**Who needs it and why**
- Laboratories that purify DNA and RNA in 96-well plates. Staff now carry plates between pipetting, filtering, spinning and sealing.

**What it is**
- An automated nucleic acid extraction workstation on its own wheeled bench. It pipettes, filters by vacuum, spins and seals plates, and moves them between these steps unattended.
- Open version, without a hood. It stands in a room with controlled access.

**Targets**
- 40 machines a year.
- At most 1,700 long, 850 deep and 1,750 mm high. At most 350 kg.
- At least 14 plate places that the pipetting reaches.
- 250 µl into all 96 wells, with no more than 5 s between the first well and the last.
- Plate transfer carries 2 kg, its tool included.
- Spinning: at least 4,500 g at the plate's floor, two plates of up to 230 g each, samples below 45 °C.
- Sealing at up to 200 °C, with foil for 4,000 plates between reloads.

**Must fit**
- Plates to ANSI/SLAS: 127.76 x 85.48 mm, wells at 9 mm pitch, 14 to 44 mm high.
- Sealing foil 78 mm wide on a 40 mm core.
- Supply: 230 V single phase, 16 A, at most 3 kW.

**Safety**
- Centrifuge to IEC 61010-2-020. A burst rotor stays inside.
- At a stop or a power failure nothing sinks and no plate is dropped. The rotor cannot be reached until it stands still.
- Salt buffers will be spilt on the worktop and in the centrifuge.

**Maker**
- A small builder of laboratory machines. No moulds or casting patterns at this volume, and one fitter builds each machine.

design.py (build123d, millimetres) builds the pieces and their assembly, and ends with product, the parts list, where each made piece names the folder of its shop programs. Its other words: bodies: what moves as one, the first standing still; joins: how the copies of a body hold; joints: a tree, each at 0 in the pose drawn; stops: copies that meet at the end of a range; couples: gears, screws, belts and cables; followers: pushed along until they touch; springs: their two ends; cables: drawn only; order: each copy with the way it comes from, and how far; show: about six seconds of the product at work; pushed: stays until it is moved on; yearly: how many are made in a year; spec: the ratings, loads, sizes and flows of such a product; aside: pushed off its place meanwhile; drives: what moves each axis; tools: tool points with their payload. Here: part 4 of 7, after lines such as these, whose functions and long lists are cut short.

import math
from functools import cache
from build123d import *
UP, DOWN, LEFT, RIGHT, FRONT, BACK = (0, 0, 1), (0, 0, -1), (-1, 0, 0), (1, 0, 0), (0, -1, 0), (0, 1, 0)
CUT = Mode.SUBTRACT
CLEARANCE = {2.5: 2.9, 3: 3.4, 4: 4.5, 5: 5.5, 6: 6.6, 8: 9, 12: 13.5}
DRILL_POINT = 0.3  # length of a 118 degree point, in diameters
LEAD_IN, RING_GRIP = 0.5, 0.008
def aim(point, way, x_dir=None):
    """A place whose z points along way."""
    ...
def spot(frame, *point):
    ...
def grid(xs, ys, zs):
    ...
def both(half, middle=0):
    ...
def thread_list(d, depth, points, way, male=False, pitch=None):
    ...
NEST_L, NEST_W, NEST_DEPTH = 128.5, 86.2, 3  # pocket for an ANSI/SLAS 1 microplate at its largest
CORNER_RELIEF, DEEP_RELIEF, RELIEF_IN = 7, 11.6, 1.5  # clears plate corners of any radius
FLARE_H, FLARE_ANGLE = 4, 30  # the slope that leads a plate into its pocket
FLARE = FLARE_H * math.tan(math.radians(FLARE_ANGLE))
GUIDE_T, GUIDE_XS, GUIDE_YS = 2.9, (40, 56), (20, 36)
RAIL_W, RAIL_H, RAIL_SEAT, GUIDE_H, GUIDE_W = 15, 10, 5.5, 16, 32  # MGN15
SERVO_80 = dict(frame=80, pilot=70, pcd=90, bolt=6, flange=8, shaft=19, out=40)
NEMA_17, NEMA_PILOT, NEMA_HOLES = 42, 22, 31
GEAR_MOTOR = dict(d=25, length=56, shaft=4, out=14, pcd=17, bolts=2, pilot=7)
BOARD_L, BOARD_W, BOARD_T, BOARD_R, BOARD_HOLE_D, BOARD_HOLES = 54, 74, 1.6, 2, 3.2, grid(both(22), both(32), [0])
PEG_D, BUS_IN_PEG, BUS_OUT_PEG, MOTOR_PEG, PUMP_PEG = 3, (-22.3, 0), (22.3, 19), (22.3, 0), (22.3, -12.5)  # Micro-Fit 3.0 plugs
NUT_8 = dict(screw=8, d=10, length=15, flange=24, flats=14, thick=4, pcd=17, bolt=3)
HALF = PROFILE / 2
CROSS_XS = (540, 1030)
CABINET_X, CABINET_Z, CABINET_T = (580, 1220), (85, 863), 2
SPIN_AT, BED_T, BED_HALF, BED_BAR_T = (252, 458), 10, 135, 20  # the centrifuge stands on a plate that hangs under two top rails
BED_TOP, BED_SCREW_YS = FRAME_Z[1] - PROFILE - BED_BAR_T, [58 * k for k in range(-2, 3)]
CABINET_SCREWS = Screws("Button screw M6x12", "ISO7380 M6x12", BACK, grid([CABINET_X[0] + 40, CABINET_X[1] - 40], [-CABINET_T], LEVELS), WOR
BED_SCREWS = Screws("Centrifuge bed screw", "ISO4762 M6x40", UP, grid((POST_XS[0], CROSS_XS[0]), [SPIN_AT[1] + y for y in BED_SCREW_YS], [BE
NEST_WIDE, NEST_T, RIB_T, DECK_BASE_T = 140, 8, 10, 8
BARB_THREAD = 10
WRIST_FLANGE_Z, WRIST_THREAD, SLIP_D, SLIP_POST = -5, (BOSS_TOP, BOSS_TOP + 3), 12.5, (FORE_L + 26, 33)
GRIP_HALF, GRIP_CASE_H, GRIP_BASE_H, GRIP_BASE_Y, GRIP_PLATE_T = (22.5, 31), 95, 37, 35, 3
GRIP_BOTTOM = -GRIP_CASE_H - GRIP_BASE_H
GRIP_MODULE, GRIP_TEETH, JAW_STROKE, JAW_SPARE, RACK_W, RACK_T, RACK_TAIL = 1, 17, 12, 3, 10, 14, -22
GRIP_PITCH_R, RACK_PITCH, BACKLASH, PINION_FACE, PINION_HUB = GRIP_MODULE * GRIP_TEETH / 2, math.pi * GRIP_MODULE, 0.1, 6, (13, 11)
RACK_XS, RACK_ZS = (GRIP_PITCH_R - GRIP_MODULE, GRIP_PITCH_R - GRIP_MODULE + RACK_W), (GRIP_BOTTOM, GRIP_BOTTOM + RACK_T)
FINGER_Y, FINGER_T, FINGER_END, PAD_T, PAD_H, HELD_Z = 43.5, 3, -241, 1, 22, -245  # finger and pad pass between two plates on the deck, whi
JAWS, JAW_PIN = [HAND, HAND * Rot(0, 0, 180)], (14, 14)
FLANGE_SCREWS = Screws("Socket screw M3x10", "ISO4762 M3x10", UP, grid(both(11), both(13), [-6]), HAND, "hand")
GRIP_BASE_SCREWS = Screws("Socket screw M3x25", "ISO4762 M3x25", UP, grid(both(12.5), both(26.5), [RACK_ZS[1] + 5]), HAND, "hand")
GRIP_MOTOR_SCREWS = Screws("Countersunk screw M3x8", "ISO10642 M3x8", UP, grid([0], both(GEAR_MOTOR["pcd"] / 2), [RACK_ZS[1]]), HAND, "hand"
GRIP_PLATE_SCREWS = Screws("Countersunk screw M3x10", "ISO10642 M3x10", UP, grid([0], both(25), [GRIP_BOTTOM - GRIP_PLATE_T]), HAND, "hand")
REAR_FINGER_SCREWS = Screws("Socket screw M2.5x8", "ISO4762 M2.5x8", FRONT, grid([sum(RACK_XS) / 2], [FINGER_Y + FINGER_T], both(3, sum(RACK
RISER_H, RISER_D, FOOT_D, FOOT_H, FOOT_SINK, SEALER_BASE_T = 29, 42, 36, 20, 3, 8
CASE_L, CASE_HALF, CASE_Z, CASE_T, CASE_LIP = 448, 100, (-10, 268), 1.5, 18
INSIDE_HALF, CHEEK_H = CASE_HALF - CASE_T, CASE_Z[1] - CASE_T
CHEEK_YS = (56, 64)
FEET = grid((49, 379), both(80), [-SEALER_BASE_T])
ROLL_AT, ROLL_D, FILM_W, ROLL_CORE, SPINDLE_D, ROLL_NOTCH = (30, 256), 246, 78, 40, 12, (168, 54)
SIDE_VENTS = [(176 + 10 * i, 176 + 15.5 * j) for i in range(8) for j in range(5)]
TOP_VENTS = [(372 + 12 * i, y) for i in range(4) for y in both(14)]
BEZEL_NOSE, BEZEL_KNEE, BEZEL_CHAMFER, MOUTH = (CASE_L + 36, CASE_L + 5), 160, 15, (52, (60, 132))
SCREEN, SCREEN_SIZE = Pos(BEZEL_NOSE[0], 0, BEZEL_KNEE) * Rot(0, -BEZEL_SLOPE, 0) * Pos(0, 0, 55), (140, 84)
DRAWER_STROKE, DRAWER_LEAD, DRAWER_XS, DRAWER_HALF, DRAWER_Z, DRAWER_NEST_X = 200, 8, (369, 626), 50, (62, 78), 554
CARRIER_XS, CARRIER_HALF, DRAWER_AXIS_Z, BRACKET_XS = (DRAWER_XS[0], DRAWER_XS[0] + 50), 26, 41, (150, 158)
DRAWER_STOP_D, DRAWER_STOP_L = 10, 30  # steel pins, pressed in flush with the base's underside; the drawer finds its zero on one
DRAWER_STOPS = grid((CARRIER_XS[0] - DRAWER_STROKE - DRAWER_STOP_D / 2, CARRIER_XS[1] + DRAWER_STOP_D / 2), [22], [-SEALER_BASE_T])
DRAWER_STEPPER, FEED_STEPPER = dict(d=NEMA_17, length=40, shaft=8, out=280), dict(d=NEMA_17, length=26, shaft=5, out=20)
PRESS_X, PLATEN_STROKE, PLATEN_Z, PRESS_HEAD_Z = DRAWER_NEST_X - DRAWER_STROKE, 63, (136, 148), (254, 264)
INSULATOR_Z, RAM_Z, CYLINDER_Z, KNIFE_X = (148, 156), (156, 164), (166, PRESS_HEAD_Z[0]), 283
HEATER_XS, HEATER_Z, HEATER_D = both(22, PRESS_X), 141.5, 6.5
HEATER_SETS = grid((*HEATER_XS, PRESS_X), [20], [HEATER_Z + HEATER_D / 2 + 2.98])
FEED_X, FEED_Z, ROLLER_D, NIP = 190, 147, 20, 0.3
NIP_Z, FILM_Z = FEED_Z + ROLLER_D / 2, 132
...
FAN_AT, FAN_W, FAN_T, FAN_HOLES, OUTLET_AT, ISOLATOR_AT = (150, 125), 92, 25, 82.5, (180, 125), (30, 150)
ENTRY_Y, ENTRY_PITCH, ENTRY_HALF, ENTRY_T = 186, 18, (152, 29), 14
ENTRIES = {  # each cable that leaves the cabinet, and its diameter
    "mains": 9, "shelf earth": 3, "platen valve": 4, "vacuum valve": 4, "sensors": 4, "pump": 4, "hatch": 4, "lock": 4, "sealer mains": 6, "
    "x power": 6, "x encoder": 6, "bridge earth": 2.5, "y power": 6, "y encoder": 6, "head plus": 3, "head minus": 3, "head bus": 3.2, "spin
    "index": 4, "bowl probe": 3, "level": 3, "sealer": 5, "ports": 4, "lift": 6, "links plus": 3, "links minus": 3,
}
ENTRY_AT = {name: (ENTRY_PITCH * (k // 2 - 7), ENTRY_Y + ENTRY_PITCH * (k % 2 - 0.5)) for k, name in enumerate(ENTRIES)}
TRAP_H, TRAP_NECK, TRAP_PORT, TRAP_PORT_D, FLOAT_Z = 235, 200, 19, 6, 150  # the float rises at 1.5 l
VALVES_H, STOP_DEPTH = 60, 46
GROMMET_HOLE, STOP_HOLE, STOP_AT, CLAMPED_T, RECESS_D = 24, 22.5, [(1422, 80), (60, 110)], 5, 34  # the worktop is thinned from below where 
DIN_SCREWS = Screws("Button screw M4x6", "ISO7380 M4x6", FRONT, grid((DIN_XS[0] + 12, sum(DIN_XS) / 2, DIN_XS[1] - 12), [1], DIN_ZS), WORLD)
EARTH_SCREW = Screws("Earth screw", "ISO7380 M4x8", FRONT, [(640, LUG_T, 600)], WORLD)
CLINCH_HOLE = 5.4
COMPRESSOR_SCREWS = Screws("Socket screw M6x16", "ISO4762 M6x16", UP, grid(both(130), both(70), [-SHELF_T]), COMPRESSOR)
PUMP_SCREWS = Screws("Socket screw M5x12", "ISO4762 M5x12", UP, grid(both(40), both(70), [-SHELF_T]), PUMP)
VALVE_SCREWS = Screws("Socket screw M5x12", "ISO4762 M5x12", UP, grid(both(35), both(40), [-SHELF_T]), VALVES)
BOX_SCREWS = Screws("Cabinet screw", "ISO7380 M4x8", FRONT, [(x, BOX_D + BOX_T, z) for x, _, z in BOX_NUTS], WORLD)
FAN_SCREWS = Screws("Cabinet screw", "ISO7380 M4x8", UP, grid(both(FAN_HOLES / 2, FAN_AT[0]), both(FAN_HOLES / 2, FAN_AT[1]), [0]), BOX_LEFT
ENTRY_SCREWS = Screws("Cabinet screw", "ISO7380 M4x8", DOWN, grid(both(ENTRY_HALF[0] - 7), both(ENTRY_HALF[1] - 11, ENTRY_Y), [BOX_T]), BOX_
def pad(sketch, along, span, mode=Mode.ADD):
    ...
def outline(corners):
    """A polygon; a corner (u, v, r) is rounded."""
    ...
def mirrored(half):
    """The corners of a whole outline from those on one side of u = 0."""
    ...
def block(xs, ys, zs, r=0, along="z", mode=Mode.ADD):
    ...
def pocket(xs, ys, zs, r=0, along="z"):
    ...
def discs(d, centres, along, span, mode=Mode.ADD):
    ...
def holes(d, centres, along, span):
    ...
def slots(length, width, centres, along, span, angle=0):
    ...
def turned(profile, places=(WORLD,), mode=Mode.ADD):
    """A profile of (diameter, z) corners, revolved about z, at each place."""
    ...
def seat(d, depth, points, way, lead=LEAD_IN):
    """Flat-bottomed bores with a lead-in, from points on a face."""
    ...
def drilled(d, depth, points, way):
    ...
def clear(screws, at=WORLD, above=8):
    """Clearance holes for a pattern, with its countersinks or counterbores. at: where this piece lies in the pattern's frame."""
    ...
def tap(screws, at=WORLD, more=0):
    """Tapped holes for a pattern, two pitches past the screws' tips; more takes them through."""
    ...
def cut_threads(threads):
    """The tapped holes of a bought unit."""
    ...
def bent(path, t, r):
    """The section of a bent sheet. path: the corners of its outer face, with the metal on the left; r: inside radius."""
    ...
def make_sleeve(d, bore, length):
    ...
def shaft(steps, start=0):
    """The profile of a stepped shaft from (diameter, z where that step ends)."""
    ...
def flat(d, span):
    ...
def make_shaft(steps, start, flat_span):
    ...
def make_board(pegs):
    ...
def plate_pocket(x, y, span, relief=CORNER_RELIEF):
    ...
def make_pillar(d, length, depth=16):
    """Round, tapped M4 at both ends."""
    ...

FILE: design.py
def make_slip_rotor():
    with BuildPart() as part:
        turned([(0, 10), (SLIP_D - 0.05, 10), (SLIP_D - 0.05, 30), (6.1, 30), (6.1, 15.9), (0, 15.9)])
    return part.part


# ================================================================ gripper
def make_gripper_case():
    with BuildPart() as part:
        block(both(GRIP_HALF[0]), both(GRIP_HALF[1]), (-GRIP_CASE_H, 0), r=2)
        pocket(both(19), both(22), (-GRIP_CASE_H, -6), r=10.5)
        seat(20, 6, [(0, 0, 0)], DOWN)
        clear(FLANGE_SCREWS, above=1)
        tap(GRIP_BASE_SCREWS)
    return part.part


def make_gripper_base():
    with BuildPart() as part:
        block(both(GRIP_HALF[0]), both(GRIP_BASE_Y), (GRIP_BOTTOM, -GRIP_CASE_H), r=2)
        for turn in (1, -1):
            pocket(sorted((turn * (RACK_XS[0] - 0.05), turn * (RACK_XS[1] + 0.05))), both(GRIP_BASE_Y), (GRIP_BOTTOM, RACK_ZS[1] + 0.1))
            seat(3.05, 6, [(turn * JAW_PIN[0], turn * JAW_PIN[1], RACK_ZS[1] + 0.1)], UP, 0.3)
        pocket(both(12), both(13), (GRIP_BOTTOM, RACK_ZS[1] + 0.1))
        holes(GEAR_MOTOR["d"] + 1, [(0, 0)], "z", (RACK_ZS[1] + 3, -GRIP_CASE_H))
        holes(GEAR_MOTOR["pilot"], [(0, 0)], "z", (GRIP_BOTTOM, -GRIP_CASE_H))
        holes(4.5, [(0, GRIP_BOTTOM + 10.5)], "x", (0, GRIP_HALF[0]))
        clear(GRIP_BASE_SCREWS)
        clear(GRIP_MOTOR_SCREWS)
        tap(GRIP_PLATE_SCREWS)
    return part.part


def make_gripper_plate():
    with BuildPart() as part:
        block(both(GRIP_HALF[0]), both(GRIP_BASE_Y), (GRIP_BOTTOM - GRIP_PLATE_T, GRIP_BOTTOM), r=2)
        clear(GRIP_PLATE_SCREWS)
    return part.part


def make_pinion():
    """Involute teeth of 20 degrees; a gap faces +x, where the set screw goes in."""
    base, tip, root = GRIP_PITCH_R * math.cos(math.radians(20)), GRIP_PITCH_R + GRIP_MODULE, GRIP_PITCH_R - 1.25 * GRIP_MODULE
    involute = lambda r: math.tan(math.acos(min(base / r, 1))) - math.acos(min(base / r, 1))
    half = lambda r: (math.pi * GRIP_MODULE / 2 - BACKLASH) / (2 * GRIP_PITCH_R) + involute(GRIP_PITCH_R) - involute(r)
    radii = [root, *(base + (tip - base) * k / 4 for k in range(5))]
    flank = [(r, -half(r)) for r in radii] + [(r, half(r)) for r in reversed(radii)]
    with BuildPart() as part:
        pad(outline([(r * math.cos(a + (k + 0.5) * math.tau / GRIP_TEETH), r * math.sin(a + (k + 0.5) * math.tau / GRIP_TEETH)) for k in range(GRIP_TEETH) for r, a in flank]), "z", (0, PINION_FACE))
        discs(PINION_HUB[0], [(0, 0)], "z", (PINION_FACE, PINION_HUB[1]))
        holes(GEAR_MOTOR["shaft"], [(0, 0)], "z", (0, PINION_HUB[1]))
        holes(3, [(0, 8.5)], "x", (0, 7))
    return part.part


def make_rack(gaps):
    """gaps: where the middles of its tooth gaps lie along y."""
    wide = lambda depth: RACK_PITCH / 4 + BACKLASH / 2 - depth * math.tan(math.radians(20))
    with BuildPart() as part:
        block(RACK_XS, (RACK_TAIL, FINGER_Y), RACK_ZS)
        for y in gaps:
            pad(outline([(GRIP_PITCH_R + depth, y + side * wide(depth)) for depth, side in ((-1.1, -1), (1.25, -1), (1.25, 1), (-1.1, 1))]), "z", RACK_ZS, CUT)
        slots(JAW_STROKE + JAW_SPARE + 3, 3.2, [(JAW_PIN[0], JAW_PIN[1] + (JAW_SPARE - JAW_STROKE) / 2)], "z", (RACK_ZS[1] - 4, RACK_ZS[1]), 90)
        tap(REAR_FINGER_SCREWS)
    return part.part


def rack_gaps(phase):
    return [(k + phase) * RACK_PITCH for k in range(-6, 4)]


def make_rear_rack():
    return make_rack(rack_gaps(0.5))


def make_front_rack():
    return make_rack(rack_gaps(0))


def make_finger():
    top = RACK_ZS[1]
    with BuildPart() as part:
        pad(outline([(-10, top, 2), (RACK_XS[1] + 1, top, 2), (RACK_XS[1] + 1, top - 25), (12, top - 50), (12, FINGER_END + 30), (18, FINGER_END + PAD_H), (18, FINGER_END, 2), (-18, FINGER_END, 2), (-18, FINGER_END + PAD_H), (-10, FINGER_END + 30)]), "y", (FINGER_Y, FINGER_Y + FINGER_T))
        clear(REAR_FINGER_SCREWS)
    return part.part


def make_finger_pad():
    with BuildPart() as part:
        block(both(17), (FINGER_Y - PAD_T, FINGER_Y), (FINGER_END + 1, FINGER_END + PAD_H - 1), r=2, along="y")
    return part.part


# ================================================================ plate sealer
def make_riser():
    with BuildPart() as part:
        turned([(CLEARANCE[6], 0), (RISER_D, 0), (RISER_D, RISER_H), (FOOT_D + 0.4, RISER_H), (FOOT_D + 0.4, RISER_H - FOOT_SINK), (11, RISER_H - FOOT_SINK), (11, 15), (CLEARANCE[6], 15)])
    return part.part


def make_foot():
    with BuildPart() as part:
        turned([(0, -FOOT_H), (FOOT_D, -FOOT_H, 1), (FOOT_D, 0), (6, 0), (6, 7), (0, 7)])
    return part.part


def make_sealer_base():
    with BuildPart() as part:
        block((CASE_T, CASE_L - 1), both(INSIDE_HALF), (-SEALER_BASE_T, 0))
        holes(6, FEET, "z", (-SEALER_BASE_T, 0))
        holes(DRAWER_STOP_D, DRAWER_STOPS, "z", (-SEALER_BASE_T, 0))
        clear(CHEEK_SCREWS)
        clear(BRACKET_SCREWS)
        tap(DRAWER_RAIL_SCREWS, more=3)
        tap(MAINS_COVER_SCREWS, more=3)
        tap(THERMOSTAT_SCREWS, more=3)
        tap(SEALER_EARTH, more=3)
        tap(SKIRT_SCREWS)
    return part.part


def cheek(ys):
    block((CASE_T, CASE_L - 1), ys, (0, CHEEK_H))
    pocket(CHEEK_WINDOW[0], ys, CHEEK_WINDOW[1], r=10, along="y")
    holes(CHUTE_PEG_D, CHUTE_PEGS, "y", ys)
    for screws in (PRESS_HEAD_SCREWS, ANVIL_SCREWS, CRADLE_SCREWS, FILM_BAR_SCREWS, PINCH_AXLE_SCREWS, PILLAR_SCREWS):
        clear(screws)
    tap(BEZEL_SCREWS, more=4)
    tap(CHEEK_SCREWS)
    tap(REAR_SCREWS)


def make_front_cheek():
    with BuildPart() as part:
        cheek((-CHEEK_YS[1], -CHEEK_YS[0]))
        seat(16 - RING_GRIP, CHEEK_YS[1], [(FEED_X, -CHEEK_YS[0], FEED_Z)], FRONT, 0.3)
        holes(TABLE_FAN_W - 3, TABLE_FAN_AT, "y", (-CHEEK_YS[1], -CHEEK_YS[0]))
        holes(3, [p[::2] for p in TABLE_FAN_SCREWS.points], "y", (-CHEEK_YS[1], -CHEEK_YS[0]))
    return part.part


def make_rear_cheek():
    with BuildPart() as part:
        cheek(CHEEK_YS)
        holes(NEMA_PILOT + 0.5, [(FEED_X, FEED_Z)], "y", CHEEK_YS)
        pocket(MAINS_WINDOW[0], CHEEK_YS, MAINS_WINDOW[1], r=10, along="y")
        holes(10, [DRAWER_LEAD_AT], "y", CHEEK_YS)
        clear(FEED_MOTOR_SCREWS)
        holes(3, [spot(place, *p)[::2] for place in SEALER_BOARDS for p in BOARD_HOLES], "y", CHEEK_YS)
    return part.part


def make_case_pillar():
    return make_pillar(10, INSIDE_HALF - CHEEK_YS[1], 11)


def make_sealer_hood():
    top = CASE_Z[1]
    with BuildPart() as part:
        pad(bent([(CASE_HALF, top - CASE_LIP), (CASE_HALF, top), (-CASE_HALF, top), (-CASE_HALF, CASE_Z[0])], CASE_T, 2), "x", (0, CASE_L))
        pocket((-5, ROLL_NOTCH[0]), both(ROLL_NOTCH[1]), (CHEEK_H, top), r=2)
        slots(9, 3.5, SIDE_VENTS, "y", (-CASE_HALF, -INSIDE_HALF), 90)
        slots(22, 3, TOP_VENTS, "z", (CHEEK_H, top), 90)
        for screws in (CASE_SCREWS, SKIRT_SCREWS, BEZEL_SCREWS):
            clear(screws)
    return part.part


def make_sealer_side():
    with BuildPart() as part:
        block((0, CASE_L), (INSIDE_HALF, CASE_HALF), (CASE_Z[0], CASE_Z[1] - CASE_LIP - 0.5), r=1, along="y")
        slots(9, 3.5, SIDE_VENTS, "y", (INSIDE_HALF, CASE_HALF), 90)
        for screws in (CASE_SCREWS, SKIRT_SCREWS, BEZEL_SCREWS):
            clear(screws)
    return part.part


def make_sealer_rear():
    half = INSIDE_HALF - 0.3
    with BuildPart() as part:
        pad(outline(mirrored([(half, CASE_Z[0], 1), (half, CHEEK_H - 0.3, 3), (45, CHEEK_H - 0.3, 3), (45, 128, 3)])), "x", (0, CASE_T))
        holes(GLAND_D + 0.2, SEALER_PORTS, "x", (0, CASE_T))
        clear(REAR_SCREWS)
    return part.part


def make_bezel():
    def shell(wall):
        (nose, brow), half, (low, high) = BEZEL_NOSE, CASE_HALF - 2 - wall, (CASE_Z[0] + wall, CASE_Z[1] - 2 - wall)
        section = lambda x, z: outline([(CASE_L, -half), (max(x - BEZEL_CHAMFER, CASE_L + 1), -half), (x, BEZEL_CHAMFER - half), (x, half - BEZEL_CHAMFER), (max(x - BEZEL_CHAMFER, CASE_L + 1), half), (CASE_L, half)]).moved(Pos(0, 0, z))
        with BuildPart() as body:
            loft([section(nose - wall, low), section(nose - wall, BEZEL_KNEE), section(brow - 0.7 * wall, high)], ruled=True)
        return body.part

    with BuildPart() as part:
        add(shell(0))
        add(shell(3), mode=CUT)
        (hinge, _, level), rebate, (pin_d, pin_l, pin_y) = DOOR_AT, both(DOOR_HALF + 0.4), DOOR_PIN
        block((CASE_L + 14, BEZEL_NOSE[0] - 1), both(MOUTH[0] + 4), (MOUTH[1][0] - 2, MOUTH[1][1] + 2))
        block((hinge - 10, BEZEL_NOSE[0] - 1), both(pin_y + pin_l), (level - COIL_LEG - 3.5, MOUTH[1][0]))
        pocket((CASE_L, BEZEL_NOSE[0]), both(MOUTH[0]), MOUTH[1], r=2, along="x")
        pocket((hinge - DOOR_FACES[1], BEZEL_NOSE[0]), rebate, (level + 2, MOUTH[1][1]))
        pocket((hinge - 8, hinge + 4.5), rebate, (level - 8, MOUTH[1][0] + 1))  # the door's trough
        pocket((hinge - COIL_D / 2, hinge + 2), (DOOR_LUG[1], rebate[1]), (level - COIL_LEG - 1.5, level))  # for the spring's leg
        holes(pin_d + 0.2, [(hinge, level)], "y", both(pin_y + pin_l))
        for x, z in BEZEL_LUGS:
            for ys in ((CHEEK_YS[1], INSIDE_HALF), (-INSIDE_HALF, -CHEEK_YS[1])):
                block((x - 5, CASE_L), ys, both(5, z))
                block((CASE_L, CASE_L + 2), (max(ys[0], 1 - INSIDE_HALF), min(ys[1], INSIDE_HALF - 1)), both(5, z))
        clear(BEZEL_SCREWS)
        with Locations(SCREEN):
            Box(5, SCREEN_SIZE[0] + 8, SCREEN_SIZE[1] + 8, align=(Align.MAX, Align.CENTER, Align.CENTER))
            Box(2, *SCREEN_SIZE, align=(Align.MAX, Align.CENTER, Align.CENTER), mode=CUT)
            Box(12, SCREEN_SIZE[0] - 12, SCREEN_SIZE[1] - 12, mode=CUT)
    return part.part


def make_screen():
    with BuildPart() as part:
        block((-2, 0), both(SCREEN_SIZE[0] / 2 - 0.2), both(SCREEN_SIZE[1] / 2 - 0.2))
        block((-7, -2), both(SCREEN_SIZE[0] / 2 - 7), both(SCREEN_SIZE[1] / 2 - 7))
    return part.part


def make_door():
    with BuildPart() as part:
        block((-4, DOOR_L), both(DOOR_HALF), DOOR_FACES, r=1)
        for ys in (DOOR_LUG, (-DOOR_LUG[1], -DOOR_LUG[0])):
            discs(8, [(0, 0)], "y", ys)
            block(both(4), ys, (0, DOOR_FACES[0]))
        holes(DOOR_PIN[0] + 0.4, [(0, 0)], "y", both(DOOR_HALF))
        holes(6.2, [MAGNET_AT], "z", DOOR_FACES)
    return part.part


def make_door_spring():
    """One leg lies under the door, the other points down in the bezel."""
    r = (COIL_D - COIL_WIRE) / 2
    with BuildPart() as leg:
        discs(COIL_WIRE, [(0, r - 0.02)], "x", (0, COIL_LEG))
    with BuildPart() as part:
        discs(COIL_D, [(0, 0)], "y", COIL_YS)
        holes(COIL_D - 2 * COIL_WIRE, [(0, 0)], "y", COIL_YS)
        add(leg.part.moved(Pos(0, COIL_YS[0] + COIL_WIRE, 0) * Rot(0, -DOOR_REST, 0)))
        add(leg.part.moved(Pos(0, COIL_YS[1] - COIL_WIRE, 0) * Rot(0, 90, 0) * Rot(180, 0, 0)))
    return part.part


def make_magnet():
    with BuildPart() as part:
        discs(6, [(0, 0)], "z", (0, 3))
    return part.part


def make_door_switch():
    with BuildPart() as part:
        block(both(6.5), both(13), (0, 6), r=1)
    return part.part


def make_film_roll():
    with BuildPart() as part:
        turned([(ROLL_CORE, -FILM_W / 2), (ROLL_D, -FILM_W / 2, 7), (ROLL_D, FILM_W / 2, 7), (ROLL_CORE, FILM_W / 2)])
    return part.part


def make_roll_hub():
    """One of the two that take the roll between them."""
    half, end = FILM_W / 2, ROLL_HALF - 0.3
    with BuildPart() as part:
        turned(shaft([(ROLL_CORE - 0.3, half), (ROLL_CORE + 8, end - 1), (SPINDLE_D + 8, end)], half - 15))
        holes(SPINDLE_D + 0.1, [(0, 0)], "z", (0, end))
        holes(4, [(0, HUB_SET.position.Z)], "x", (0, ROLL_CORE))
    return part.part


def make_roll_cradle():
    """Inside a cheek, so that roll and spindle lift straight out through the hood's notch."""
    span, wide = (0, CRADLE_T), SPINDLE_D + 0.2
    with BuildPart() as part:
        block(both(CRADLE_HALF, ROLL_AT[0]), span, CRADLE_Z, r=2, along="y")
        slots(4 * wide, wide, [(ROLL_AT[0], ROLL_AT[1] - SPINDLE_D / 2 + 2 * wide)], "y", span, 90)
        holes(4, [p[::2] for p in CRADLE_SCREWS.points[:2]], "y", span)
    return part.part


def make_roll_spindle():
    end = ROLL_NOTCH[1] - 0.5
    with BuildPart() as part:
        turned([(0, -end), (SPINDLE_D - 1, -end), (SPINDLE_D, 0.5 - end), (SPINDLE_D, end - 0.5), (SPINDLE_D - 1, end), (0, end)])
    return part.part


def make_stepper_bracket():
    with BuildPart() as part:
        block(BRACKET_XS, both(25), (0, DRAWER_AXIS_Z + 23))
        slots(4 * NEMA_PILOT, NEMA_PILOT, [(0, DRAWER_AXIS_Z + 1.5 * NEMA_PILOT)], "x", BRACKET_XS, 90)
        clear(DRAWER_MOTOR_SCREWS)
        tap(BRACKET_SCREWS)
    return part.part


def make_drawer_screw():
    with BuildPart() as part:
        turned(shaft([(NEMA_17 / 2, -7), (DRAWER_STEPPER["shaft"], DRAWER_STEPPER["out"])], 4 - DRAWER_STEPPER["length"]))
    return part.part


def make_carrier():
    with BuildPart() as part:
        block(CARRIER_XS, both(CARRIER_HALF), (GUIDE_H, DRAWER_Z[0]))
        seat(NUT_8["d"], 50, [(CARRIER_XS[0], 0, DRAWER_AXIS_Z)], RIGHT, 0.3)
        clear(CARRIER_SCREWS, above=DRAWER_Z[0])
        tap(DRAWER_NUT_SCREWS, more=-0.2)
        tap(DRAWER_SCREWS)
    return part.part


def make_drawer():
    floor = DRAWER_Z[0] + 8
    with BuildPart() as part:
        block(DRAWER_XS, both(DRAWER_HALF), DRAWER_Z, r=4)
        pocket((DRAWER_XS[0], DRAWER_NEST_X - NEST_WIDE / 2), both(DRAWER_HALF), (POST_Z[0], DRAWER_Z[1]))
        plate_pocket(DRAWER_NEST_X, 0, (floor, DRAWER_Z[1]), DEEP_RELIEF)
        pocket(both(28, DRAWER_NEST_X), both(DRAWER_HALF), (floor + 2, DRAWER_Z[1]))  # room for the fingers
        for x in both(53, DRAWER_NEST_X):
            pocket(both(10, x), (0, DRAWER_HALF), (floor + 2, DRAWER_Z[1]))  # room for the platen's leads
        clear(DRAWER_SCREWS)
        tap(POST_SCREWS)
    return part.part


def make_table_post():
    left, right = TABLE_XS[0], TABLE_XS[0] + POST_T
    with BuildPart() as part:
        pad(outline([(left, POST_Z[0]), (POST_END, POST_Z[0]), (POST_END, POST_Z[1]), (right, POST_Z[1], 6.5), (right, TABLE_Z[0]), (left, TABLE_Z[0])]), "y", both(POST_HALF))
        clear(POST_SCREWS)
        tap(TABLE_SCREWS)
    return part.part


def make_film_table():
    with BuildPart() as part:
        block(TABLE_XS, both(TABLE_HALF), TABLE_Z, r=4)
        clear(TABLE_SCREWS)
    return part.part


def make_film_chute():
    """A funnel leads the film's end into the nip, and a slot from there down onto the table."""
    (mouth, end), knee, top = CHUTE_XS, FEED_X + 16, NIP_Z + 24
    roof = [(mouth, top - 3), (FEED_X - 12, NIP_Z + 1), (FEED_X, NIP_Z + 1), (FEED_X + 8, NIP_Z + 2), (knee, NIP_Z + 1), (end, CHUTE_LOW + 0.3)]
    floor = [(end, CHUTE_LOW), (end - 11, CHUTE_LOW), (end - 11, CHUTE_LOW + 1.5), (knee, NIP_Z - 1), (FEED_X + 8, NIP_Z - 2), (FEED_X, NIP_Z - 1), (FEED_X - 12, NIP_Z - 1), (mouth, FEED_Z - 1)]
    with BuildPart() as part:
        pad(outline([(mouth, FEED_Z - 4), (end - 39, FEED_Z - 4), (end - 17, CHUTE_LOW), (end, CHUTE_LOW), (end, CHUTE_LOW + 3.5), (knee + 3, NIP_Z + 4), (knee - 2, top), (mouth, top)]), "y", both(CHEEK_YS[0] - 0.2))
        discs(CHUTE_PEG_D - 0.3, CHUTE_PEGS, "y", both(CHEEK_YS[0] + 5))
        pad(outline(roof + floor), "y", both(FILM_W / 2 + 0.5), CUT)
        holes(ROLLER_D + 1, [(FEED_X, FEED_Z), (FEED_X, FEED_Z + ROLLER_D - NIP)], "y", both(CHEEK_YS[0]))
        pocket(both(8.5, FEED_X), both(CHEEK_YS[0]), both(8, NIP_Z))
    return part.part


def make_anvil():
    with BuildPart() as part:
        block(*ANVIL)
        tap(ANVIL_SCREWS)
    return part.part


def make_press_head():
    with BuildPart() as part:
        block(both(30, PRESS_X), both(CHEEK_YS[0]), PRESS_HEAD_Z)
        clear(CYLINDER_SCREWS)
        tap(PRESS_HEAD_SCREWS)
    return part.part

CYLINDER_THREADS = thread_list(5, 14, [(x - PRESS_X, y, CYLINDER_Z[1]) for x, y, _ in CYLINDER_SCREWS.points], DOWN)
RAM_THREADS = thread_list(3, 7, [(x - PRESS_X, y, RAM_Z[1]) for x, y, _ in LEAF_SCREWS.points], DOWN)
PISTON_FACE = CYLINDER_Z[0] + 8 + PLATEN_STROKE


def make_air_cylinder():
    with BuildPart() as part:
        block(both(30), both(50), CYLINDER_Z, r=4)
        turned(shaft([(12.1, CYLINDER_Z[0] + 8), (32.1, PISTON_FACE + 8)], CYLINDER_Z[0]), mode=CUT)
        holes(12.1, [(0, y) for y in both(38)], "z", CYLINDER_Z)
        cut_threads(CYLINDER_THREADS)
    return part.part


def make_air_ram():
    with BuildPart() as part:
        block(both(43), both(48), RAM_Z, r=4)
        turned(shaft([(12, PISTON_FACE), (32, PISTON_FACE + 8)], RAM_Z[1]))
        discs(12, [(0, y) for y in both(38)], "z", (RAM_Z[1], CYLINDER_Z[1] - 1))
        clear(PLATEN_SCREWS, Pos(PRESS_X, 0, 0), above=2)
        cut_threads(RAM_THREADS)
    return part.part


def make_insulator():
    with BuildPart() as part:
        block(both(60, PRESS_X), both(42), INSULATOR_Z)
        for y in both(21):
            for x in both(23, PRESS_X):
                pocket(both(6.5, x), both(14, y), (INSULATOR_Z[0], sum(INSULATOR_Z) / 2), r=5.5)
        clear(PLATEN_SCREWS)
    return part.part


def make_platen():
    with BuildPart() as part:
        block(both(60, PRESS_X), both(40), PLATEN_Z, r=3)
        holes(HEATER_D, [(x, HEATER_Z) for x in HEATER_XS], "y", both(40))
        drilled(HEATER_D, 30, [(PRESS_X, 40, HEATER_Z)], FRONT)
        holes(3, HEATER_SETS, "z", (HEATER_Z, PLATEN_Z[1]))
        tap(PLATEN_SCREWS)
        tap(PLATEN_EARTH)
        slots(SUCTION_XS[-1] - SUCTION_XS[0] + 5, 5, [(PRESS_X, 0)], "z", (PLATEN_Z[1] - 1.5, PLATEN_Z[1]))
        slots(2 * SUCTION_Y + 5, 5, [(x, 0) for x in SUCTION_ARMS], "z", (PLATEN_Z[1] - 1.5, PLATEN_Z[1]), 90)
        holes(2, [(x, 0) for x in SUCTION_XS] + grid(SUCTION_ARMS, both(SUCTION_Y), [0]), "z", PLATEN_Z)
        turned([(0, 0), (5, 0), (5, -6.5), (4.2, -6.5), (4.2, -42), (0, -42 - 4.2 * DRILL_POINT)], [SUCTION_PORT], CUT)
    return part.part


def make_suction_elbow():
    with BuildPart() as part:
        block(both(4), both(4), (0, 9), r=1)
        discs(5, [(0, 0)], "z", (-5, 0))
        discs(3.5, [(0, 5)], "y", (-12, -4))
        holes(3, [(0, 0)], "z", (-5, 7))
        holes(2, [(0, 5)], "y", (-12, 0))
    return part.part


def make_cartridge(length):
    with BuildPart() as part:
        turned(shaft([(HEATER_D - 0.04, length)]))
    return part.part


def make_knife():
    """A guillotine blade; its flat face lies on z = 0."""
    ways = [(Vector(*b) - Vector(*a)).normalized() for a, b in zip(KNIFE_EDGE, KNIFE_EDGE[1:])]
    with BuildPart() as part:
        pad(outline([*KNIFE_EDGE, (KNIFE_EDGE[-1][0], KNIFE_TOP), (KNIFE_EDGE[0][0], KNIFE_TOP)]), "z", (0, KNIFE_T))
        for start, end, way in zip(KNIFE_EDGE, KNIFE_EDGE[1:], ways):
            wedge = outline([(0, 0), (KNIFE_T / math.tan(math.radians(KNIFE_BEVEL)), KNIFE_T), (0, KNIFE_T)])
            plane = Plane(Vector(*start) - way * 2, x_dir=(-way.Y, way.X, 0), z_dir=way)
            extrude(wedge.moved(plane.location), amount=math.dist(start, end) + 4, dir=way, mode=CUT)
        clear(KNIFE_SCREWS, KNIFE)
    return part.part


def make_knife_leaf():
    """Carries the knife from the cool ram, clear of the platen and its insulator."""
    with BuildPart() as part:
        pad(bent(LEAF_PATH, LEAF_T, LEAF_R), "y", both(LEAF_W / 2))
        clear(KNIFE_SCREWS)
        clear(LEAF_SCREWS)
    return part.part


def make_film_bar():
    with BuildPart() as part:
        block(FILM_BAR[0], both(CHEEK_YS[0]), FILM_BAR[1])
        tap(FILM_BAR_SCREWS)
    return part.part


ROLLER_SPAN = both(42, CHEEK_YS[1])
AXLE_THREADS = thread_list(3, 10, [(0, 0, 8)], UP) + thread_list(3, 10, [(0, 0, sum(CHEEK_YS))], DOWN)


def make_feed_roller():
    with BuildPart() as part:
        turned(shaft([(12, ROLLER_SPAN[0]), (ROLLER_D, ROLLER_SPAN[1]), (10, sum(CHEEK_YS)), (8 + RING_GRIP, sum(CHEEK_YS) + 5)], 9))
        drilled(FEED_STEPPER["shaft"] + 0.1, 12, [(0, 0, 9)], UP)
        holes(3, [(0, 16)], "x", (0, 6))
    return part.part


def make_pinch_axle():
    with BuildPart() as part:
        turned(shaft([(9, ROLLER_SPAN[0] - 0.1), (6, ROLLER_SPAN[1] + 0.1), (9, sum(CHEEK_YS))], 8))
        cut_threads(AXLE_THREADS)
    return part.part


def make_pinch_roller():
    with BuildPart() as part:
        turned([(6.1, ROLLER_SPAN[0]), (ROLLER_D, ROLLER_SPAN[0]), (ROLLER_D, ROLLER_SPAN[1]), (6.1, ROLLER_SPAN[1])])
    return part.part


def make_mains_cover():
    """Stands between the cheeks; its screws earth it to the base."""
    (rear, front), t = MAINS_COVER_XS, MAINS_COVER_T
    with BuildPart() as part:
        pad(bent([(front + MAINS_COVER_FOOT, t), (front, t), (front, MAINS_COVER_H), (rear, MAINS_COVER_H), (rear, 0)], t, t), "y", both(CHEEK_YS[0] - 0.3))
        clear(MAINS_COVER_SCREWS)
    return part.part


def make_table_fan():
    half = TABLE_FAN_W / 2
    with BuildPart() as part:
        block(both(half), both(half), (0, TABLE_FAN_T), r=3)
        holes(TABLE_FAN_W - 2, [(0, 0)], "z", (0, TABLE_FAN_T))
        discs(20, [(0, 0)], "z", (0, TABLE_FAN_T - 2))
        block(both(half - 0.5), both(1), (0, 3))
        block(both(1), both(half - 0.5), (0, 3))
        holes(CLEARANCE[3], grid(both(TABLE_FAN_HOLES / 2), both(TABLE_FAN_HOLES / 2), [0]), "z", (0, TABLE_FAN_T))
    return part.part


def make_heat_controller():
    with BuildPart() as part:
        block(both(28, 50), both(44), (0, 4))
        block(both(28, 50), both(32), (4, 50), r=3)
        clear(THERMOSTAT_SCREWS)
    return part.part


# ================================================================ centrifuge
def make_centrifuge_bed():
    span = (BED_TOP - BED_T, BED_TOP)
    with BuildPart() as part:
        block((0, CROSS_XS[0] + HALF), both(BED_HALF, SPIN_AT[1]), span, r=10)
        holes(140, [SPIN_AT], "z", span)
        holes(8, [spot(SPIN, *p) for p in MOUNT_AT], "z", span)
        holes(CATCH_D + 2 * CATCH_PLAY, [spot(SPIN, *p) for p in CATCH_AT], "z", span)
        clear(BED_SCREWS)
    return part.part


def make_bed_bar():
    with BuildPart() as part:
        block(both(HALF), both(BED_HALF), (0, BED_BAR_T))
        holes(CLEARANCE[6], [(0, y) for y in BED_SCREW_YS], "z", (0, BED_BAR_T))
    return part.part


def make_catch_sleeve():
    """Hangs free in the bed, with its flange under it."""
    with BuildPart() as part:
        turned(shaft([(CATCH_FLANGE[0], CATCH_FLANGE[1] - CATCH_L), (CATCH_D, 0)], -CATCH_L))
        holes(CLEARANCE[12], [(0, 0)], "z", (-CATCH_L, 0))
    return part.part


MOUNT_THREADS = thread_list(8, 20, [(0, 0, 0)], DOWN, True) + thread_list(8, 12, [(0, 0, MOUNT_H)], DOWN)


def make_mount():
    with BuildPart() as part:
        turned(shaft([(8, 0), (MOUNT_D, 3), (MOUNT_D - 4, MOUNT_H - 3), (MOUNT_D, MOUNT_H)], -20))
        cut_threads(MOUNT_THREADS[1:])
    return part.part


def make_bowl_floor():
    span = (BOWL_UNDER, BOWL_Z[0])
    with BuildPart() as part:
        discs(2 * BOWL_R, [(0, 0)], "z", span)
        seat(COLLAR_D, BOWL_FLOOR_T, [(0, 0, BOWL_UNDER)], UP, 1)
        holes(CATCH_SCREWS.d, CATCH_AT, "z", span)
        holes(BARB_THREAD, [DRAIN_AT], "z", span)
        holes(PROBE_D, [PROBE_AT], "z", span)
        clear(MOUNT_SCREWS)
        clear(HOUSING_SCREWS)
    return part.part


def make_bowl_probe():
    with BuildPart() as part:
        turned(shaft([(6, -6), (PROBE_D, BOWL_FLOOR_T), (3, BOWL_FLOOR_T + 10)], -18))
        with BuildSketch(Plane.XY.offset(-6)):
            RegularPolygon(5, 6, major_radius=False)
        extrude(amount=6)
    return part.part


def make_guard_ring():
    with BuildPart() as part:
        discs(2 * GUARD_R, [(0, 0)], "z", GUARD_Z)
        holes(2 * BOWL_R, [(0, 0)], "z", GUARD_Z)
        turned(shaft([(OUTLET_D, GUARD_T + 2)]), OUTLETS, CUT)
    return part.part


def make_guard_rim():
    with BuildPart() as part:
        discs(2 * BOWL_R, [(0, 0)], "z", RIM_Z)
        holes(2 * (BOWL_R - RIM_T), [(0, 0)], "z", RIM_Z)
        holes(GUARD_HEADS.d, GUARD_HEADS.points, "z", RIM_Z)
    return part.part


def hatch(span, y=-NEST_R):
    """The way in for a plate between the gripper's fingers."""
    pocket(both(66), both(45, y), span, r=5)
    pocket(both(25), both(53, y), span, r=5)


def make_bowl_top():
    span = (BOWL_Z[1], LID_Z[0])
    with BuildPart() as part:
        discs(2 * BOWL_R - 0.6, [(0, 0)], "z", span)
        hatch(span)
        slots(*INLET_SLOT, INLETS, "z", span, 90)
        clear(GUARD_HEADS)
        holes(BUSH_D, [(0, 0)], "z", span)
        holes(LOCK_D + 0.5, [spot(LOCK_AT, 0, 0, 0)], "z", span)
        for screws in (LID_SCREWS, STAND_SCREWS, LOCK_SCREWS):
            tap(screws)
    return part.part


def make_lid():
    (low, high), d = LID_Z, 2 * LID_R
    with BuildPart() as part:
        turned([(0, high - LID_WALL), (d - 2 * LID_WALL, high - LID_WALL), (d - 2 * LID_WALL, low), (d, low), (d, high, 3), (0, high)])
        discs(15, LID_SCREWS.points, "z", (low, low + 8))
        hatch((high - LID_WALL, high))
        holes(8, [(0, high - 16)], "x", (-LID_R, 0))
        holes(LID_HOLE, LID_SCREWS.points, "z", (low, low + 8))
        clear(LID_SCREWS, above=1)
    return part.part


def make_shutter():
    """A whole disc; half a turn brings its window under the hatch."""
    with BuildPart() as part:
        discs(2 * SHUTTER_R, [(0, 0)], "z", SHUTTER_Z)
        hatch(SHUTTER_Z, NEST_R)
        slots(*INLET_SLOT, INLETS, "z", SHUTTER_Z, 90)
        holes(SHUTTER_PILOT, [(0, 0)], "z", SHUTTER_Z)
        holes(LOCK_D + 1.5, [spot(LOCK_AT, 0, 0, 0)], "z", SHUTTER_Z)
        clear(SHUTTER_SCREWS)
    return part.part


def make_shutter_hub():
    """Its flange carries the shutter on the bush; the motor only turns it."""
    with BuildPart() as part:
        turned(shaft([(SHUTTER_PILOT - 0.2, SHUTTER_Z[1]), (JOURNAL_D - 0.08, THRUST_Z[0]), (THRUST_D, THRUST_Z[1])], SHUTTER_Z[0]))
        holes(HATCH_SHAFT, [(0, 0)], "z", (SHUTTER_Z[0], THRUST_Z[1]))
        holes(4, SHUTTER_SCREWS.points, "z", (SHUTTER_Z[1], THRUST_Z[1]))
        holes(4, [(0, HATCH_SET_Z)], "x", (0, JOURNAL_D / 2))
    return part.part


def make_shutter_bush():
    with BuildPart() as part:
        turned([(JOURNAL_D, BOWL_Z[1]), (BUSH_D, BOWL_Z[1]), (BUSH_D, LID_Z[0]), (THRUST_D, LID_Z[0]), (THRUST_D, THRUST_Z[0]), (JOURNAL_D, THRUST_Z[0])])
    return part.part


def make_hatch_stand():
    with BuildPart() as part:
        block(both(STAND_HALF), STAND_YS, (LID_Z[0], STAND_Z[1]), r=3)
        pocket(both(THRUST_D / 2 + 2), STAND_YS, (LID_Z[0], STAND_Z[0]))
        holes(HATCH_SHAFT + 2, [(0, 0)], "z", STAND_Z)
        clear(HATCH_MOTOR_SCREWS)
        clear(STAND_SCREWS)
    return part.part


def make_hatch_motor():
    """Worm gear case with its face on z = 0; the motor lies along -y."""
    with BuildPart() as part:
        block(both(16), (-31, 15), (-21, 0), r=2)
        discs(20, [(0, -10.5)], "y", (-75, -31))
        turned(shaft([(16.5, -3.9), (HATCH_SHAFT + 0.1, 0)], -14.1), mode=CUT)
        cut_threads(HATCH_THREADS)
    return part.part


def make_hatch_rotor():
    return make_shaft([(16, -4), (HATCH_SHAFT, 14)], -14, (3, 14))


def make_lock():
    with BuildPart() as part:
        block(both(12), both(24), (0, 4), r=2)
        block(both(12), both(14), (4, 34), r=2)
        turned(shaft([(LOCK_D + 0.1, 8), (12.1, 22 + LOCK_STROKE)]), mode=CUT)
        clear(LOCK_SCREWS, LOCK_AT, above=0.1)
    return part.part


def make_lock_bolt(tip=SHUTTER_Z[0] - LID_Z[0] - 1, d=LOCK_D):
    with BuildPart() as part:
        turned([(0, tip), (d - 2, tip), (d, tip + 1), (d, 8), (12, 8), (12, 22), (0, 22)])
    return part.part


def make_spindle():
    """Its nut clamps both inner rings and their spacer against the shoulder."""
    top, seat_d, end_d = -YOKE_Z[0], SPINDLE_D_IN + RING_GRIP, SERVO_80["shaft"]
    with BuildPart() as part:
        turned([(0, top - 8), (15, top - 8), (15.98, top - 7.5), (15.98, top), (HUB_D, top), (HUB_D, -SLINGER_Z[1]), (SEAL_SEAT_D - 0.8, -SLINGER_Z[1]), (SEAL_SEAT_D, 1 - SLINGER_Z[1]), (SEAL_SEAT_D, -UPPER_RING_TOP),
                (seat_d, -UPPER_RING_TOP), (seat_d, SPINDLE_THREAD[1] - 1), (seat_d - 2, SPINDLE_THREAD[1]), (end_d, SPINDLE_THREAD[1]), (end_d, SPINDLE_END - LEAD_IN), (end_d - 2 * LEAD_IN, SPINDLE_END), (0, SPINDLE_END)])
        flat(end_d, SPINDLE_FLAT)
        tap(YOKE_SCREWS, SPINDLE_PLACE)
    return part.part


def make_inner_spacer(stock=0):
    return make_sleeve(ABUTMENTS[0], SPINDLE_D_IN + 0.1, SPACER_L + stock)


def make_outer_spacer(stock=0):
    return make_sleeve(SPINDLE_D_OUT - 0.1, ABUTMENTS[1], SPACER_L + stock)


def make_shaft_seal():
    """Its lip faces the bowl."""
    with BuildPart() as part:
        turned([(SPINDLE_D_OUT, 0), (SPINDLE_D_OUT, SHAFT_SEAL_H), (SEAL_SEAT_D + 4, SHAFT_SEAL_H), (SEAL_SEAT_D, SHAFT_SEAL_H - 2), (SEAL_SEAT_D + 4, 0)])
    return part.part


def make_collar_ring():
    with BuildPart() as part:
        Torus((COLLAR_GROOVE[0] + COLLAR_RING[1]) / 2, COLLAR_RING[1] / 2)
    return part.part


def make_slinger():
    """Throws a spill clear of the seal; its skirt hangs round the housing's collar."""
    low, under, top = SLINGER_Z
    with BuildPart() as part:
        turned([(HUB_D + 0.04, under), (COLLAR_D + 2, under), (COLLAR_D + 2, low), (SLINGER_D, low), (SLINGER_D, top), (HUB_D + 0.04, top)])
    return part.part


def make_spindle_housing():
    """Steel, so that its fit lasts when warm. It is heated, and drops over the spindle with both bearings on it."""
    (low, high), collar = HOUSING_Z, COLLAR_D - 0.1
    with BuildPart() as part:
        turned([(0, low), (HOUSING_D, low), (HOUSING_D, BOWL_UNDER), (collar, BOWL_UNDER), (collar, high - 1), (collar - 2, high), (0, high)])
        turned([(d, z) for d, z in ((COLLAR_GROOVE[0], -COLLAR_GROOVE[1] / 2), (COLLAR_D, -COLLAR_GROOVE[1] / 2), (COLLAR_D, COLLAR_GROOVE[1] / 2), (COLLAR_GROOVE[0], COLLAR_GROOVE[1] / 2))], [Pos(0, 0, COLLAR_RING_Z)], CUT)
        seat(SPINDLE_D_OUT - RING_GRIP, UPPER_RING_TOP - low, [(0, 0, low)], UP)
        seat(SPINDLE_D_OUT, SHAFT_SEAL_H, [(0, 0, high)], DOWN)
        holes(ABUTMENTS[1], [(0, 0)], "z", HOUSING_Z)
        tap(HOUSING_SCREWS)
        tap(SPIN_MOTOR_SCREWS)
    return part.part


def make_lantern():
    """Its spigot clamps both outer rings and their spacer in the housing; a key reaches index disc and coupling through its side."""
    with BuildPart() as part:
        block(both(LANTERN_HALF), both(LANTERN_HALF), LANTERN_Z, r=6)
        discs(SPINDLE_D_OUT - 0.05, [(0, 0)], "z", (LANTERN_Z[1], SPINDLE_BEARINGS[1]))
        holes(ABUTMENTS[1], [(0, 0)], "z", (LANTERN_Z[0], SPINDLE_BEARINGS[1]))
        seat(SERVO_80["pilot"], 4, [(0, 0, LANTERN_Z[0])], UP)
        holes(8.5, SPIN_MOTOR_SCREWS.points, "z", LANTERN_Z)
        holes(10, [(0, z) for z in SPINDLE_SETS], "x", (0, LANTERN_HALF))
        holes(LOCK_D, [(0, sum(INDEX_Z) / 2)], "y", (-LANTERN_HALF, 0))
        tap(INDEX_SCREWS)
    return part.part


def make_index_disc():
    """Its two notches hold the bolt sideways, and leave it room in height."""
    middle = sum(INDEX_Z) / 2
    with BuildPart() as part:
        discs(INDEX_D, [(0, 0)], "z", INDEX_Z)
        seat(SERVO_80["shaft"], INDEX_Z[1] - INDEX_Z[0], [(0, 0, INDEX_Z[1])], DOWN)
        holes(6, [(0, middle)], "x", (0, INDEX_D))
        slots(2 * INDEX_IN + LOCK_D, LOCK_D, [(0, y) for y in both(INDEX_D / 2)], "z", (INDEX_Z[1] - INDEX_NOTCH, INDEX_Z[1]), 90)
    return part.part


COUPLING_THREADS = thread_list(6, (COUPLING_D - SERVO_80["shaft"]) / 2, [(COUPLING_D / 2, 0, z) for z in COUPLING_SETS], LEFT)


def make_coupling():
    (low, high), bore = COUPLING_Z, SERVO_80["shaft"]
    with BuildPart() as part:
        turned([(bore, low), (COUPLING_D, low), (COUPLING_D, low + 20), (COUPLING_D - 6, low + 20), (COUPLING_D - 6, high - 20), (COUPLING_D, high - 20), (COUPLING_D, high), (bore, high)])
        holes(6, [(0, z) for z in COUPLING_SETS], "x", (0, COUPLING_D))
    return part.part


def make_yoke():
    (near, far), end = YOKE_ARM, PIN_R + YOKE_LUG
    side = [(near, -20, 10.5), (near, -end), (far, -end, 6), (far, end, 6), (near, end), (near, 20, 10.5)]
    (inner, outer), floor = REST_XS, REST_Y - NOTCH_L
    rest = [(inner - 12, 19), (inner - 12, 20), (inner, 20, 10.5), (inner, REST_Y, 1), (outer, REST_Y), (outer, floor, NOTCH_R), (near, floor, NOTCH_R), (near, REST_Y), (near + 1, REST_Y), (near + 1, 19)]
    with BuildPart() as part:
        pad(outline(mirrored(side)), "z", YOKE_Z)
        for u, v, _ in grid(both(1), both(1), [0]):
            pad(outline([(u * c[0], v * c[1], *c[2:]) for c in rest]), "z", (YOKE_Z[0], YOKE_Z[0] + REST_T))
        seat(16, YOKE_T, [(0, 0, YOKE_Z[0])], UP)
        clear(YOKE_SCREWS)
        holes(PIN_D, [(y, PIN_Z) for y in both(PIN_R)], "x", both(far))
    return part.part


def keel_corners():
    """One sloping end of a bucket's underside, seen along y."""
    return [(KEEL_HALF, BUCKET_FLOOR - KEEL_T), (BUCKET_HALF[1], BUCKET_FLOOR - KEEL_END)]


def lug_corners():
    """The top of a bucket's cheek, seen along x; its corners are cut off, and swing past the yoke's rests."""
    half = BUCKET_CHEEK[1]
    return [(u - BUCKET_BIAS, z) for u, z in mirrored([(half, LUG - LUG_CORNER[1]), (half - LUG_CORNER[0], LUG)])]

def make_bucket(shaped=True):
    """A floor for the plate, on two ribs between two cheeks; its guides slope inward. Not shaped, it lacks the slopes of keel and cheeks, and the roots are square."""
    (wide, long), (thick, half), y, lip = BUCKET_HALF, BUCKET_CHEEK, -BUCKET_BIAS, BUCKET_FLOOR + NEST_DEPTH
    inside, end, under = long - thick, NEST_L / 2 + GUIDE_T, BUCKET_FLOOR - KEEL_T
    slope = lambda middle, foot: outline([(middle + u, z) for u, z in mirrored([(foot, lip), (foot + FLARE, lip + FLARE_H)])])
    with BuildPart() as guides:
        for u, v, _ in grid(both(1), both(1), [0]):
            block(sorted((u * NEST_L / 2, u * end)), sorted(y + v * at for at in (END_GUIDE_YS[0], END_GUIDE_YS[1] - 2)), (BUCKET_FLOOR, lip + FLARE_H))
            block(sorted((u * 28, u * 44)), sorted((y + v * NEST_W / 2, y + v * wide)), (BUCKET_FLOOR, lip + FLARE_H))
        pad(slope(y, NEST_W / 2), "x", both(NEST_L / 2 - 1), CUT)
        pad(slope(0, NEST_L / 2), "y", both(wide, y), CUT)
    with BuildPart() as part:
        root = [(inside, BUCKET_FLOOR, ROOT_R)] if shaped else [(inside, BUCKET_FLOOR + ROOT_R), (inside - ROOT_R, BUCKET_FLOOR + ROOT_R), (inside - ROOT_R, BUCKET_FLOOR)]
        keel = keel_corners() if shaped else [(long, under)]
        pad(outline(mirrored([*keel, (long, LUG), (inside, LUG), *root])), "y", both(half, y))
        pocket(both(KEEL_ROOM), both(half - KEEL_RIB, y), (under, BUCKET_FLOOR - BUCKET_T), r=8.5)
        if shaped:
            pad(outline([*lug_corners(), (y - half, LUG + 1), (y + half, LUG + 1)]), "x", both(long), CUT)
        block(both(end), both(wide, y), (BUCKET_FLOOR - BUCKET_T, BUCKET_FLOOR))
        slots(2 * RELIEF_L + RELIEF_W, RELIEF_W, RELIEFS, "z", (BUCKET_FLOOR - BUCKET_T, BUCKET_FLOOR))
        add(guides.part)
        holes(EYE_D, [(0, 0)], "x", both(long))
    return part.part


def make_bucket_bush():
    """Pressed into the bucket's eye, which closes its bore by 0.04, and greased."""
    tight, length = EYE_D + EYE_GRIP, BUCKET_CHEEK[0]
    with BuildPart() as part:
        turned([(0, 0), (tight - 0.6, 0), (tight, 0.3), (tight, length), (0, length)])
        seat(NOSE_D, length, [(0, 0, length)], DOWN, 0.3)
    return part.part


def make_bucket_pin():
    """Goes in from inside the bucket, which swings on its nose: spinning seats the nose's shoulder on the yoke. With one screw out, it frees the bucket for inspection."""
    shank, nose, end = PIN_D - 0.01, NOSE_D - 0.09, YOKE_ARM[1] - BUCKET_HALF[1] + BUCKET_CHEEK[0] - 0.2
    with BuildPart() as part:
        turned([(0, 0), (shank - 1, 0), (shank, 0.5), (shank, YOKE_W), (nose, YOKE_W), (nose, end - 0.4), (nose - 0.8, end), (0, end)])
        tap(PIN_SCREWS)
    return part.part


# ================================================================ electrics and air
def make_electrics_panel():
    with BuildPart() as part:
        block(CABINET_X, (-CABINET_T, 0), CABINET_Z, r=4, along="y")
        clear(CABINET_SCREWS)
        holes(CLINCH_HOLE, [p[::2] for p in DIN_SCREWS.points + EARTH_SCREW.points], "y", (-CABINET_T, 0))
        holes(3, [spot(OUTPUT_BOARD, *p)[::2] for p in OUTPUT_HOLES], "y", (-CABINET_T, 0))
    return part.part


def cabinet_wall(half, lips, nuts):
    """A channel with its outside on z = 0: one lip is spot-welded to the panel, the other takes the door."""
    pad(bent([(0, BOX_LIP), (0, 0), (BOX_D, 0), (BOX_D, BOX_LIP)], BOX_T, BOX_T), "x", both(lips))
    block(both(half), (2 * BOX_T, BOX_D - 2 * BOX_T), (0, BOX_T))
    holes(CLINCH_HOLE, [p[::2] for p in nuts], "y", (BOX_D - BOX_T, BOX_D))


def cabinet_side(vent):
    cabinet_wall(BOX_HALF[1] - BOX_T, BOX_HALF[1] - BOX_LIP - 0.5, SIDE_NUTS)
    slots(68, 3.5, [(vent[0] + 7 * k, vent[1]) for k in range(-5, 6)], "z", (0, BOX_T), 90)


def make_cabinet_roof():
    with BuildPart() as part:
        cabinet_wall(BOX_HALF[0], BOX_HALF[0], END_NUTS)
    return part.part


def make_cabinet_floor():
    with BuildPart() as part:
        cabinet_wall(BOX_HALF[0], BOX_HALF[0], END_NUTS)
        pocket(both(ENTRY_HALF[0] - 15), both(ENTRY_HALF[1] - 10, ENTRY_Y), (0, BOX_T), r=3)
        clear(ENTRY_SCREWS)
    return part.part


def make_cabinet_fan_side():
    with BuildPart() as part:
        cabinet_side(FAN_AT)
        clear(FAN_SCREWS)
    return part.part


def make_cabinet_switch_side():
    with BuildPart() as part:
        cabinet_side(OUTLET_AT)
        holes(STOP_HOLE, [ISOLATOR_AT], "z", (0, BOX_T))
    return part.part


def make_cabinet_door():
    with BuildPart() as part:
        block(both(BOX_HALF[0], BOX_AT[0]), (BOX_D, BOX_D + BOX_T), both(BOX_HALF[1], BOX_AT[1]), r=3, along="y")
        clear(BOX_SCREWS)
    return part.part


FAN_THREADS = thread_list(4, 10, grid(both(FAN_HOLES / 2), both(FAN_HOLES / 2), [0]), UP)
ENTRY_THREADS = thread_list(4, 10, [(x, y, 0) for x, y, _ in ENTRY_SCREWS.points], DOWN)


def make_fan():
    with BuildPart() as part:
        block(both(FAN_W / 2), both(FAN_W / 2), (0, FAN_T), r=4)
        holes(FAN_W - 4, [(0, 0)], "z", (0, FAN_T))
        discs(36, [(0, 0)], "z", (2, FAN_T))
        block(both(FAN_W / 2 - 1), both(2), (FAN_T - 3, FAN_T))
        block(both(2), both(FAN_W / 2 - 1), (FAN_T - 3, FAN_T))
        cut_threads(FAN_THREADS)
    return part.part


def make_cable_entry():
    with BuildPart() as part:
        block(both(ENTRY_HALF[0]), both(ENTRY_HALF[1], ENTRY_Y), (-ENTRY_T, 0), r=5)
        for name, d in ENTRIES.items():
            holes(d + 0.2, [ENTRY_AT[name]], "z", (-ENTRY_T, 0))
        cut_threads(ENTRY_THREADS)
    return part.part


def make_isolator():
    with BuildPart() as part:
        block(both(22), both(22), (BOX_T, 56), r=3)
        discs(22, [(0, 0)], "z", (-8, BOX_T))
    return part.part


def make_isolator_handle():
    with BuildPart() as part:
        discs(56, [(0, 0)], "z", (-14, 0))
        block(both(26), both(6), (-34, -14), r=3)
        holes(22, [(0, 0)], "z", (-10, 0))
    return part.part


def make_valve_terminal():
    with BuildPart() as part:
        block(both(45), both(50), (0, VALVES_H), r=3)
        discs(30, [(28, 0)], "z", (VALVES_H, VALVES_H + 70))
        cut_threads(foot_threads(VALVE_SCREWS, 12))
    return part.part


def make_hat_rail():
    side = [(0, 13.5), (DIN_H - 1, 13.5), (DIN_H - 1, DIN_W / 2), (DIN_H, DIN_W / 2), (DIN_H, 12.5), (1, 12.5)]
    with BuildPart() as part:
        pad(outline([*side, *((y, -z) for y, z in reversed(side))]), "x", DIN_XS)
        holes(4.5, [(x, 0) for x, _, _ in DIN_SCREWS.points[::2]], "y", (0, 1))
    return part.part


def make_module(wide, high, deep):
    """Switchgear that snaps on the hat rail, with a terminal strip above and below."""
    edge = DIN_W / 2
    catch = [(DIN_H - 3, edge + 0.2), (DIN_H - 1.05, edge - 0.6), (DIN_H - 1.05, edge + 0.02), (DIN_H, edge + 0.02)]
    with BuildPart() as part:
        block(both(wide / 2), (DIN_H - 3, deep - 14), both(high / 2))
        block(both(wide / 2), (deep - 14, deep), both(high / 2 - 16))
        pad(outline([*catch, *((y, -z) for y, z in reversed(catch))]), "x", both(wide), CUT)
        for z in both(edge + 2.5):
            pocket(both(wide), (0, 22), both(0.8, z))
        for z in both(high / 2 - 8):
            holes(4, [(x, z) for x in range(7 - int(wide / 2), int(wide / 2) - 4, 8)], "y", (deep - 20, deep))
    return part.part


def make_output_board():
    return make_board([BUS_IN_PEG, PUMP_PEG])


def foot_threads(screws, depth):
    return thread_list(screws.d, depth, [(x, y, 0) for x, y, _ in screws.points], UP)


def make_compressor():
    with BuildPart() as part:
        for x in both(130):
            block(both(15, x), both(90), (0, 40))
        turned([(0, -190), (100, -186), (170, -160, 25), (170, 160, 25), (100, 186), (0, 190)], [aim((0, 0, 112), RIGHT)])
        block(both(90), both(50), (185, 215))
        discs(120, [(0, 270)], "x", both(120))
        for x in both(85):
            block(both(35, x), both(45), (300, 370), r=8)
        discs(40, [(150, 0)], "z", (185, 260))
        cut_threads(foot_threads(COMPRESSOR_SCREWS, 16))
    return part.part


def make_vacuum_pump():
    with BuildPart() as part:
        block(both(52), both(85), (0, 16), r=8)
        discs(96, [(0, 62)], "y", (-40, 90))
        block(both(45), (-100, -40), (14, 150), r=10)
        cut_threads(foot_threads(PUMP_SCREWS, 12))
    return part.part


FLOAT_THREAD, = thread_list(20, 12, [(0, 0, TRAP_H)], DOWN, pitch=1.5)
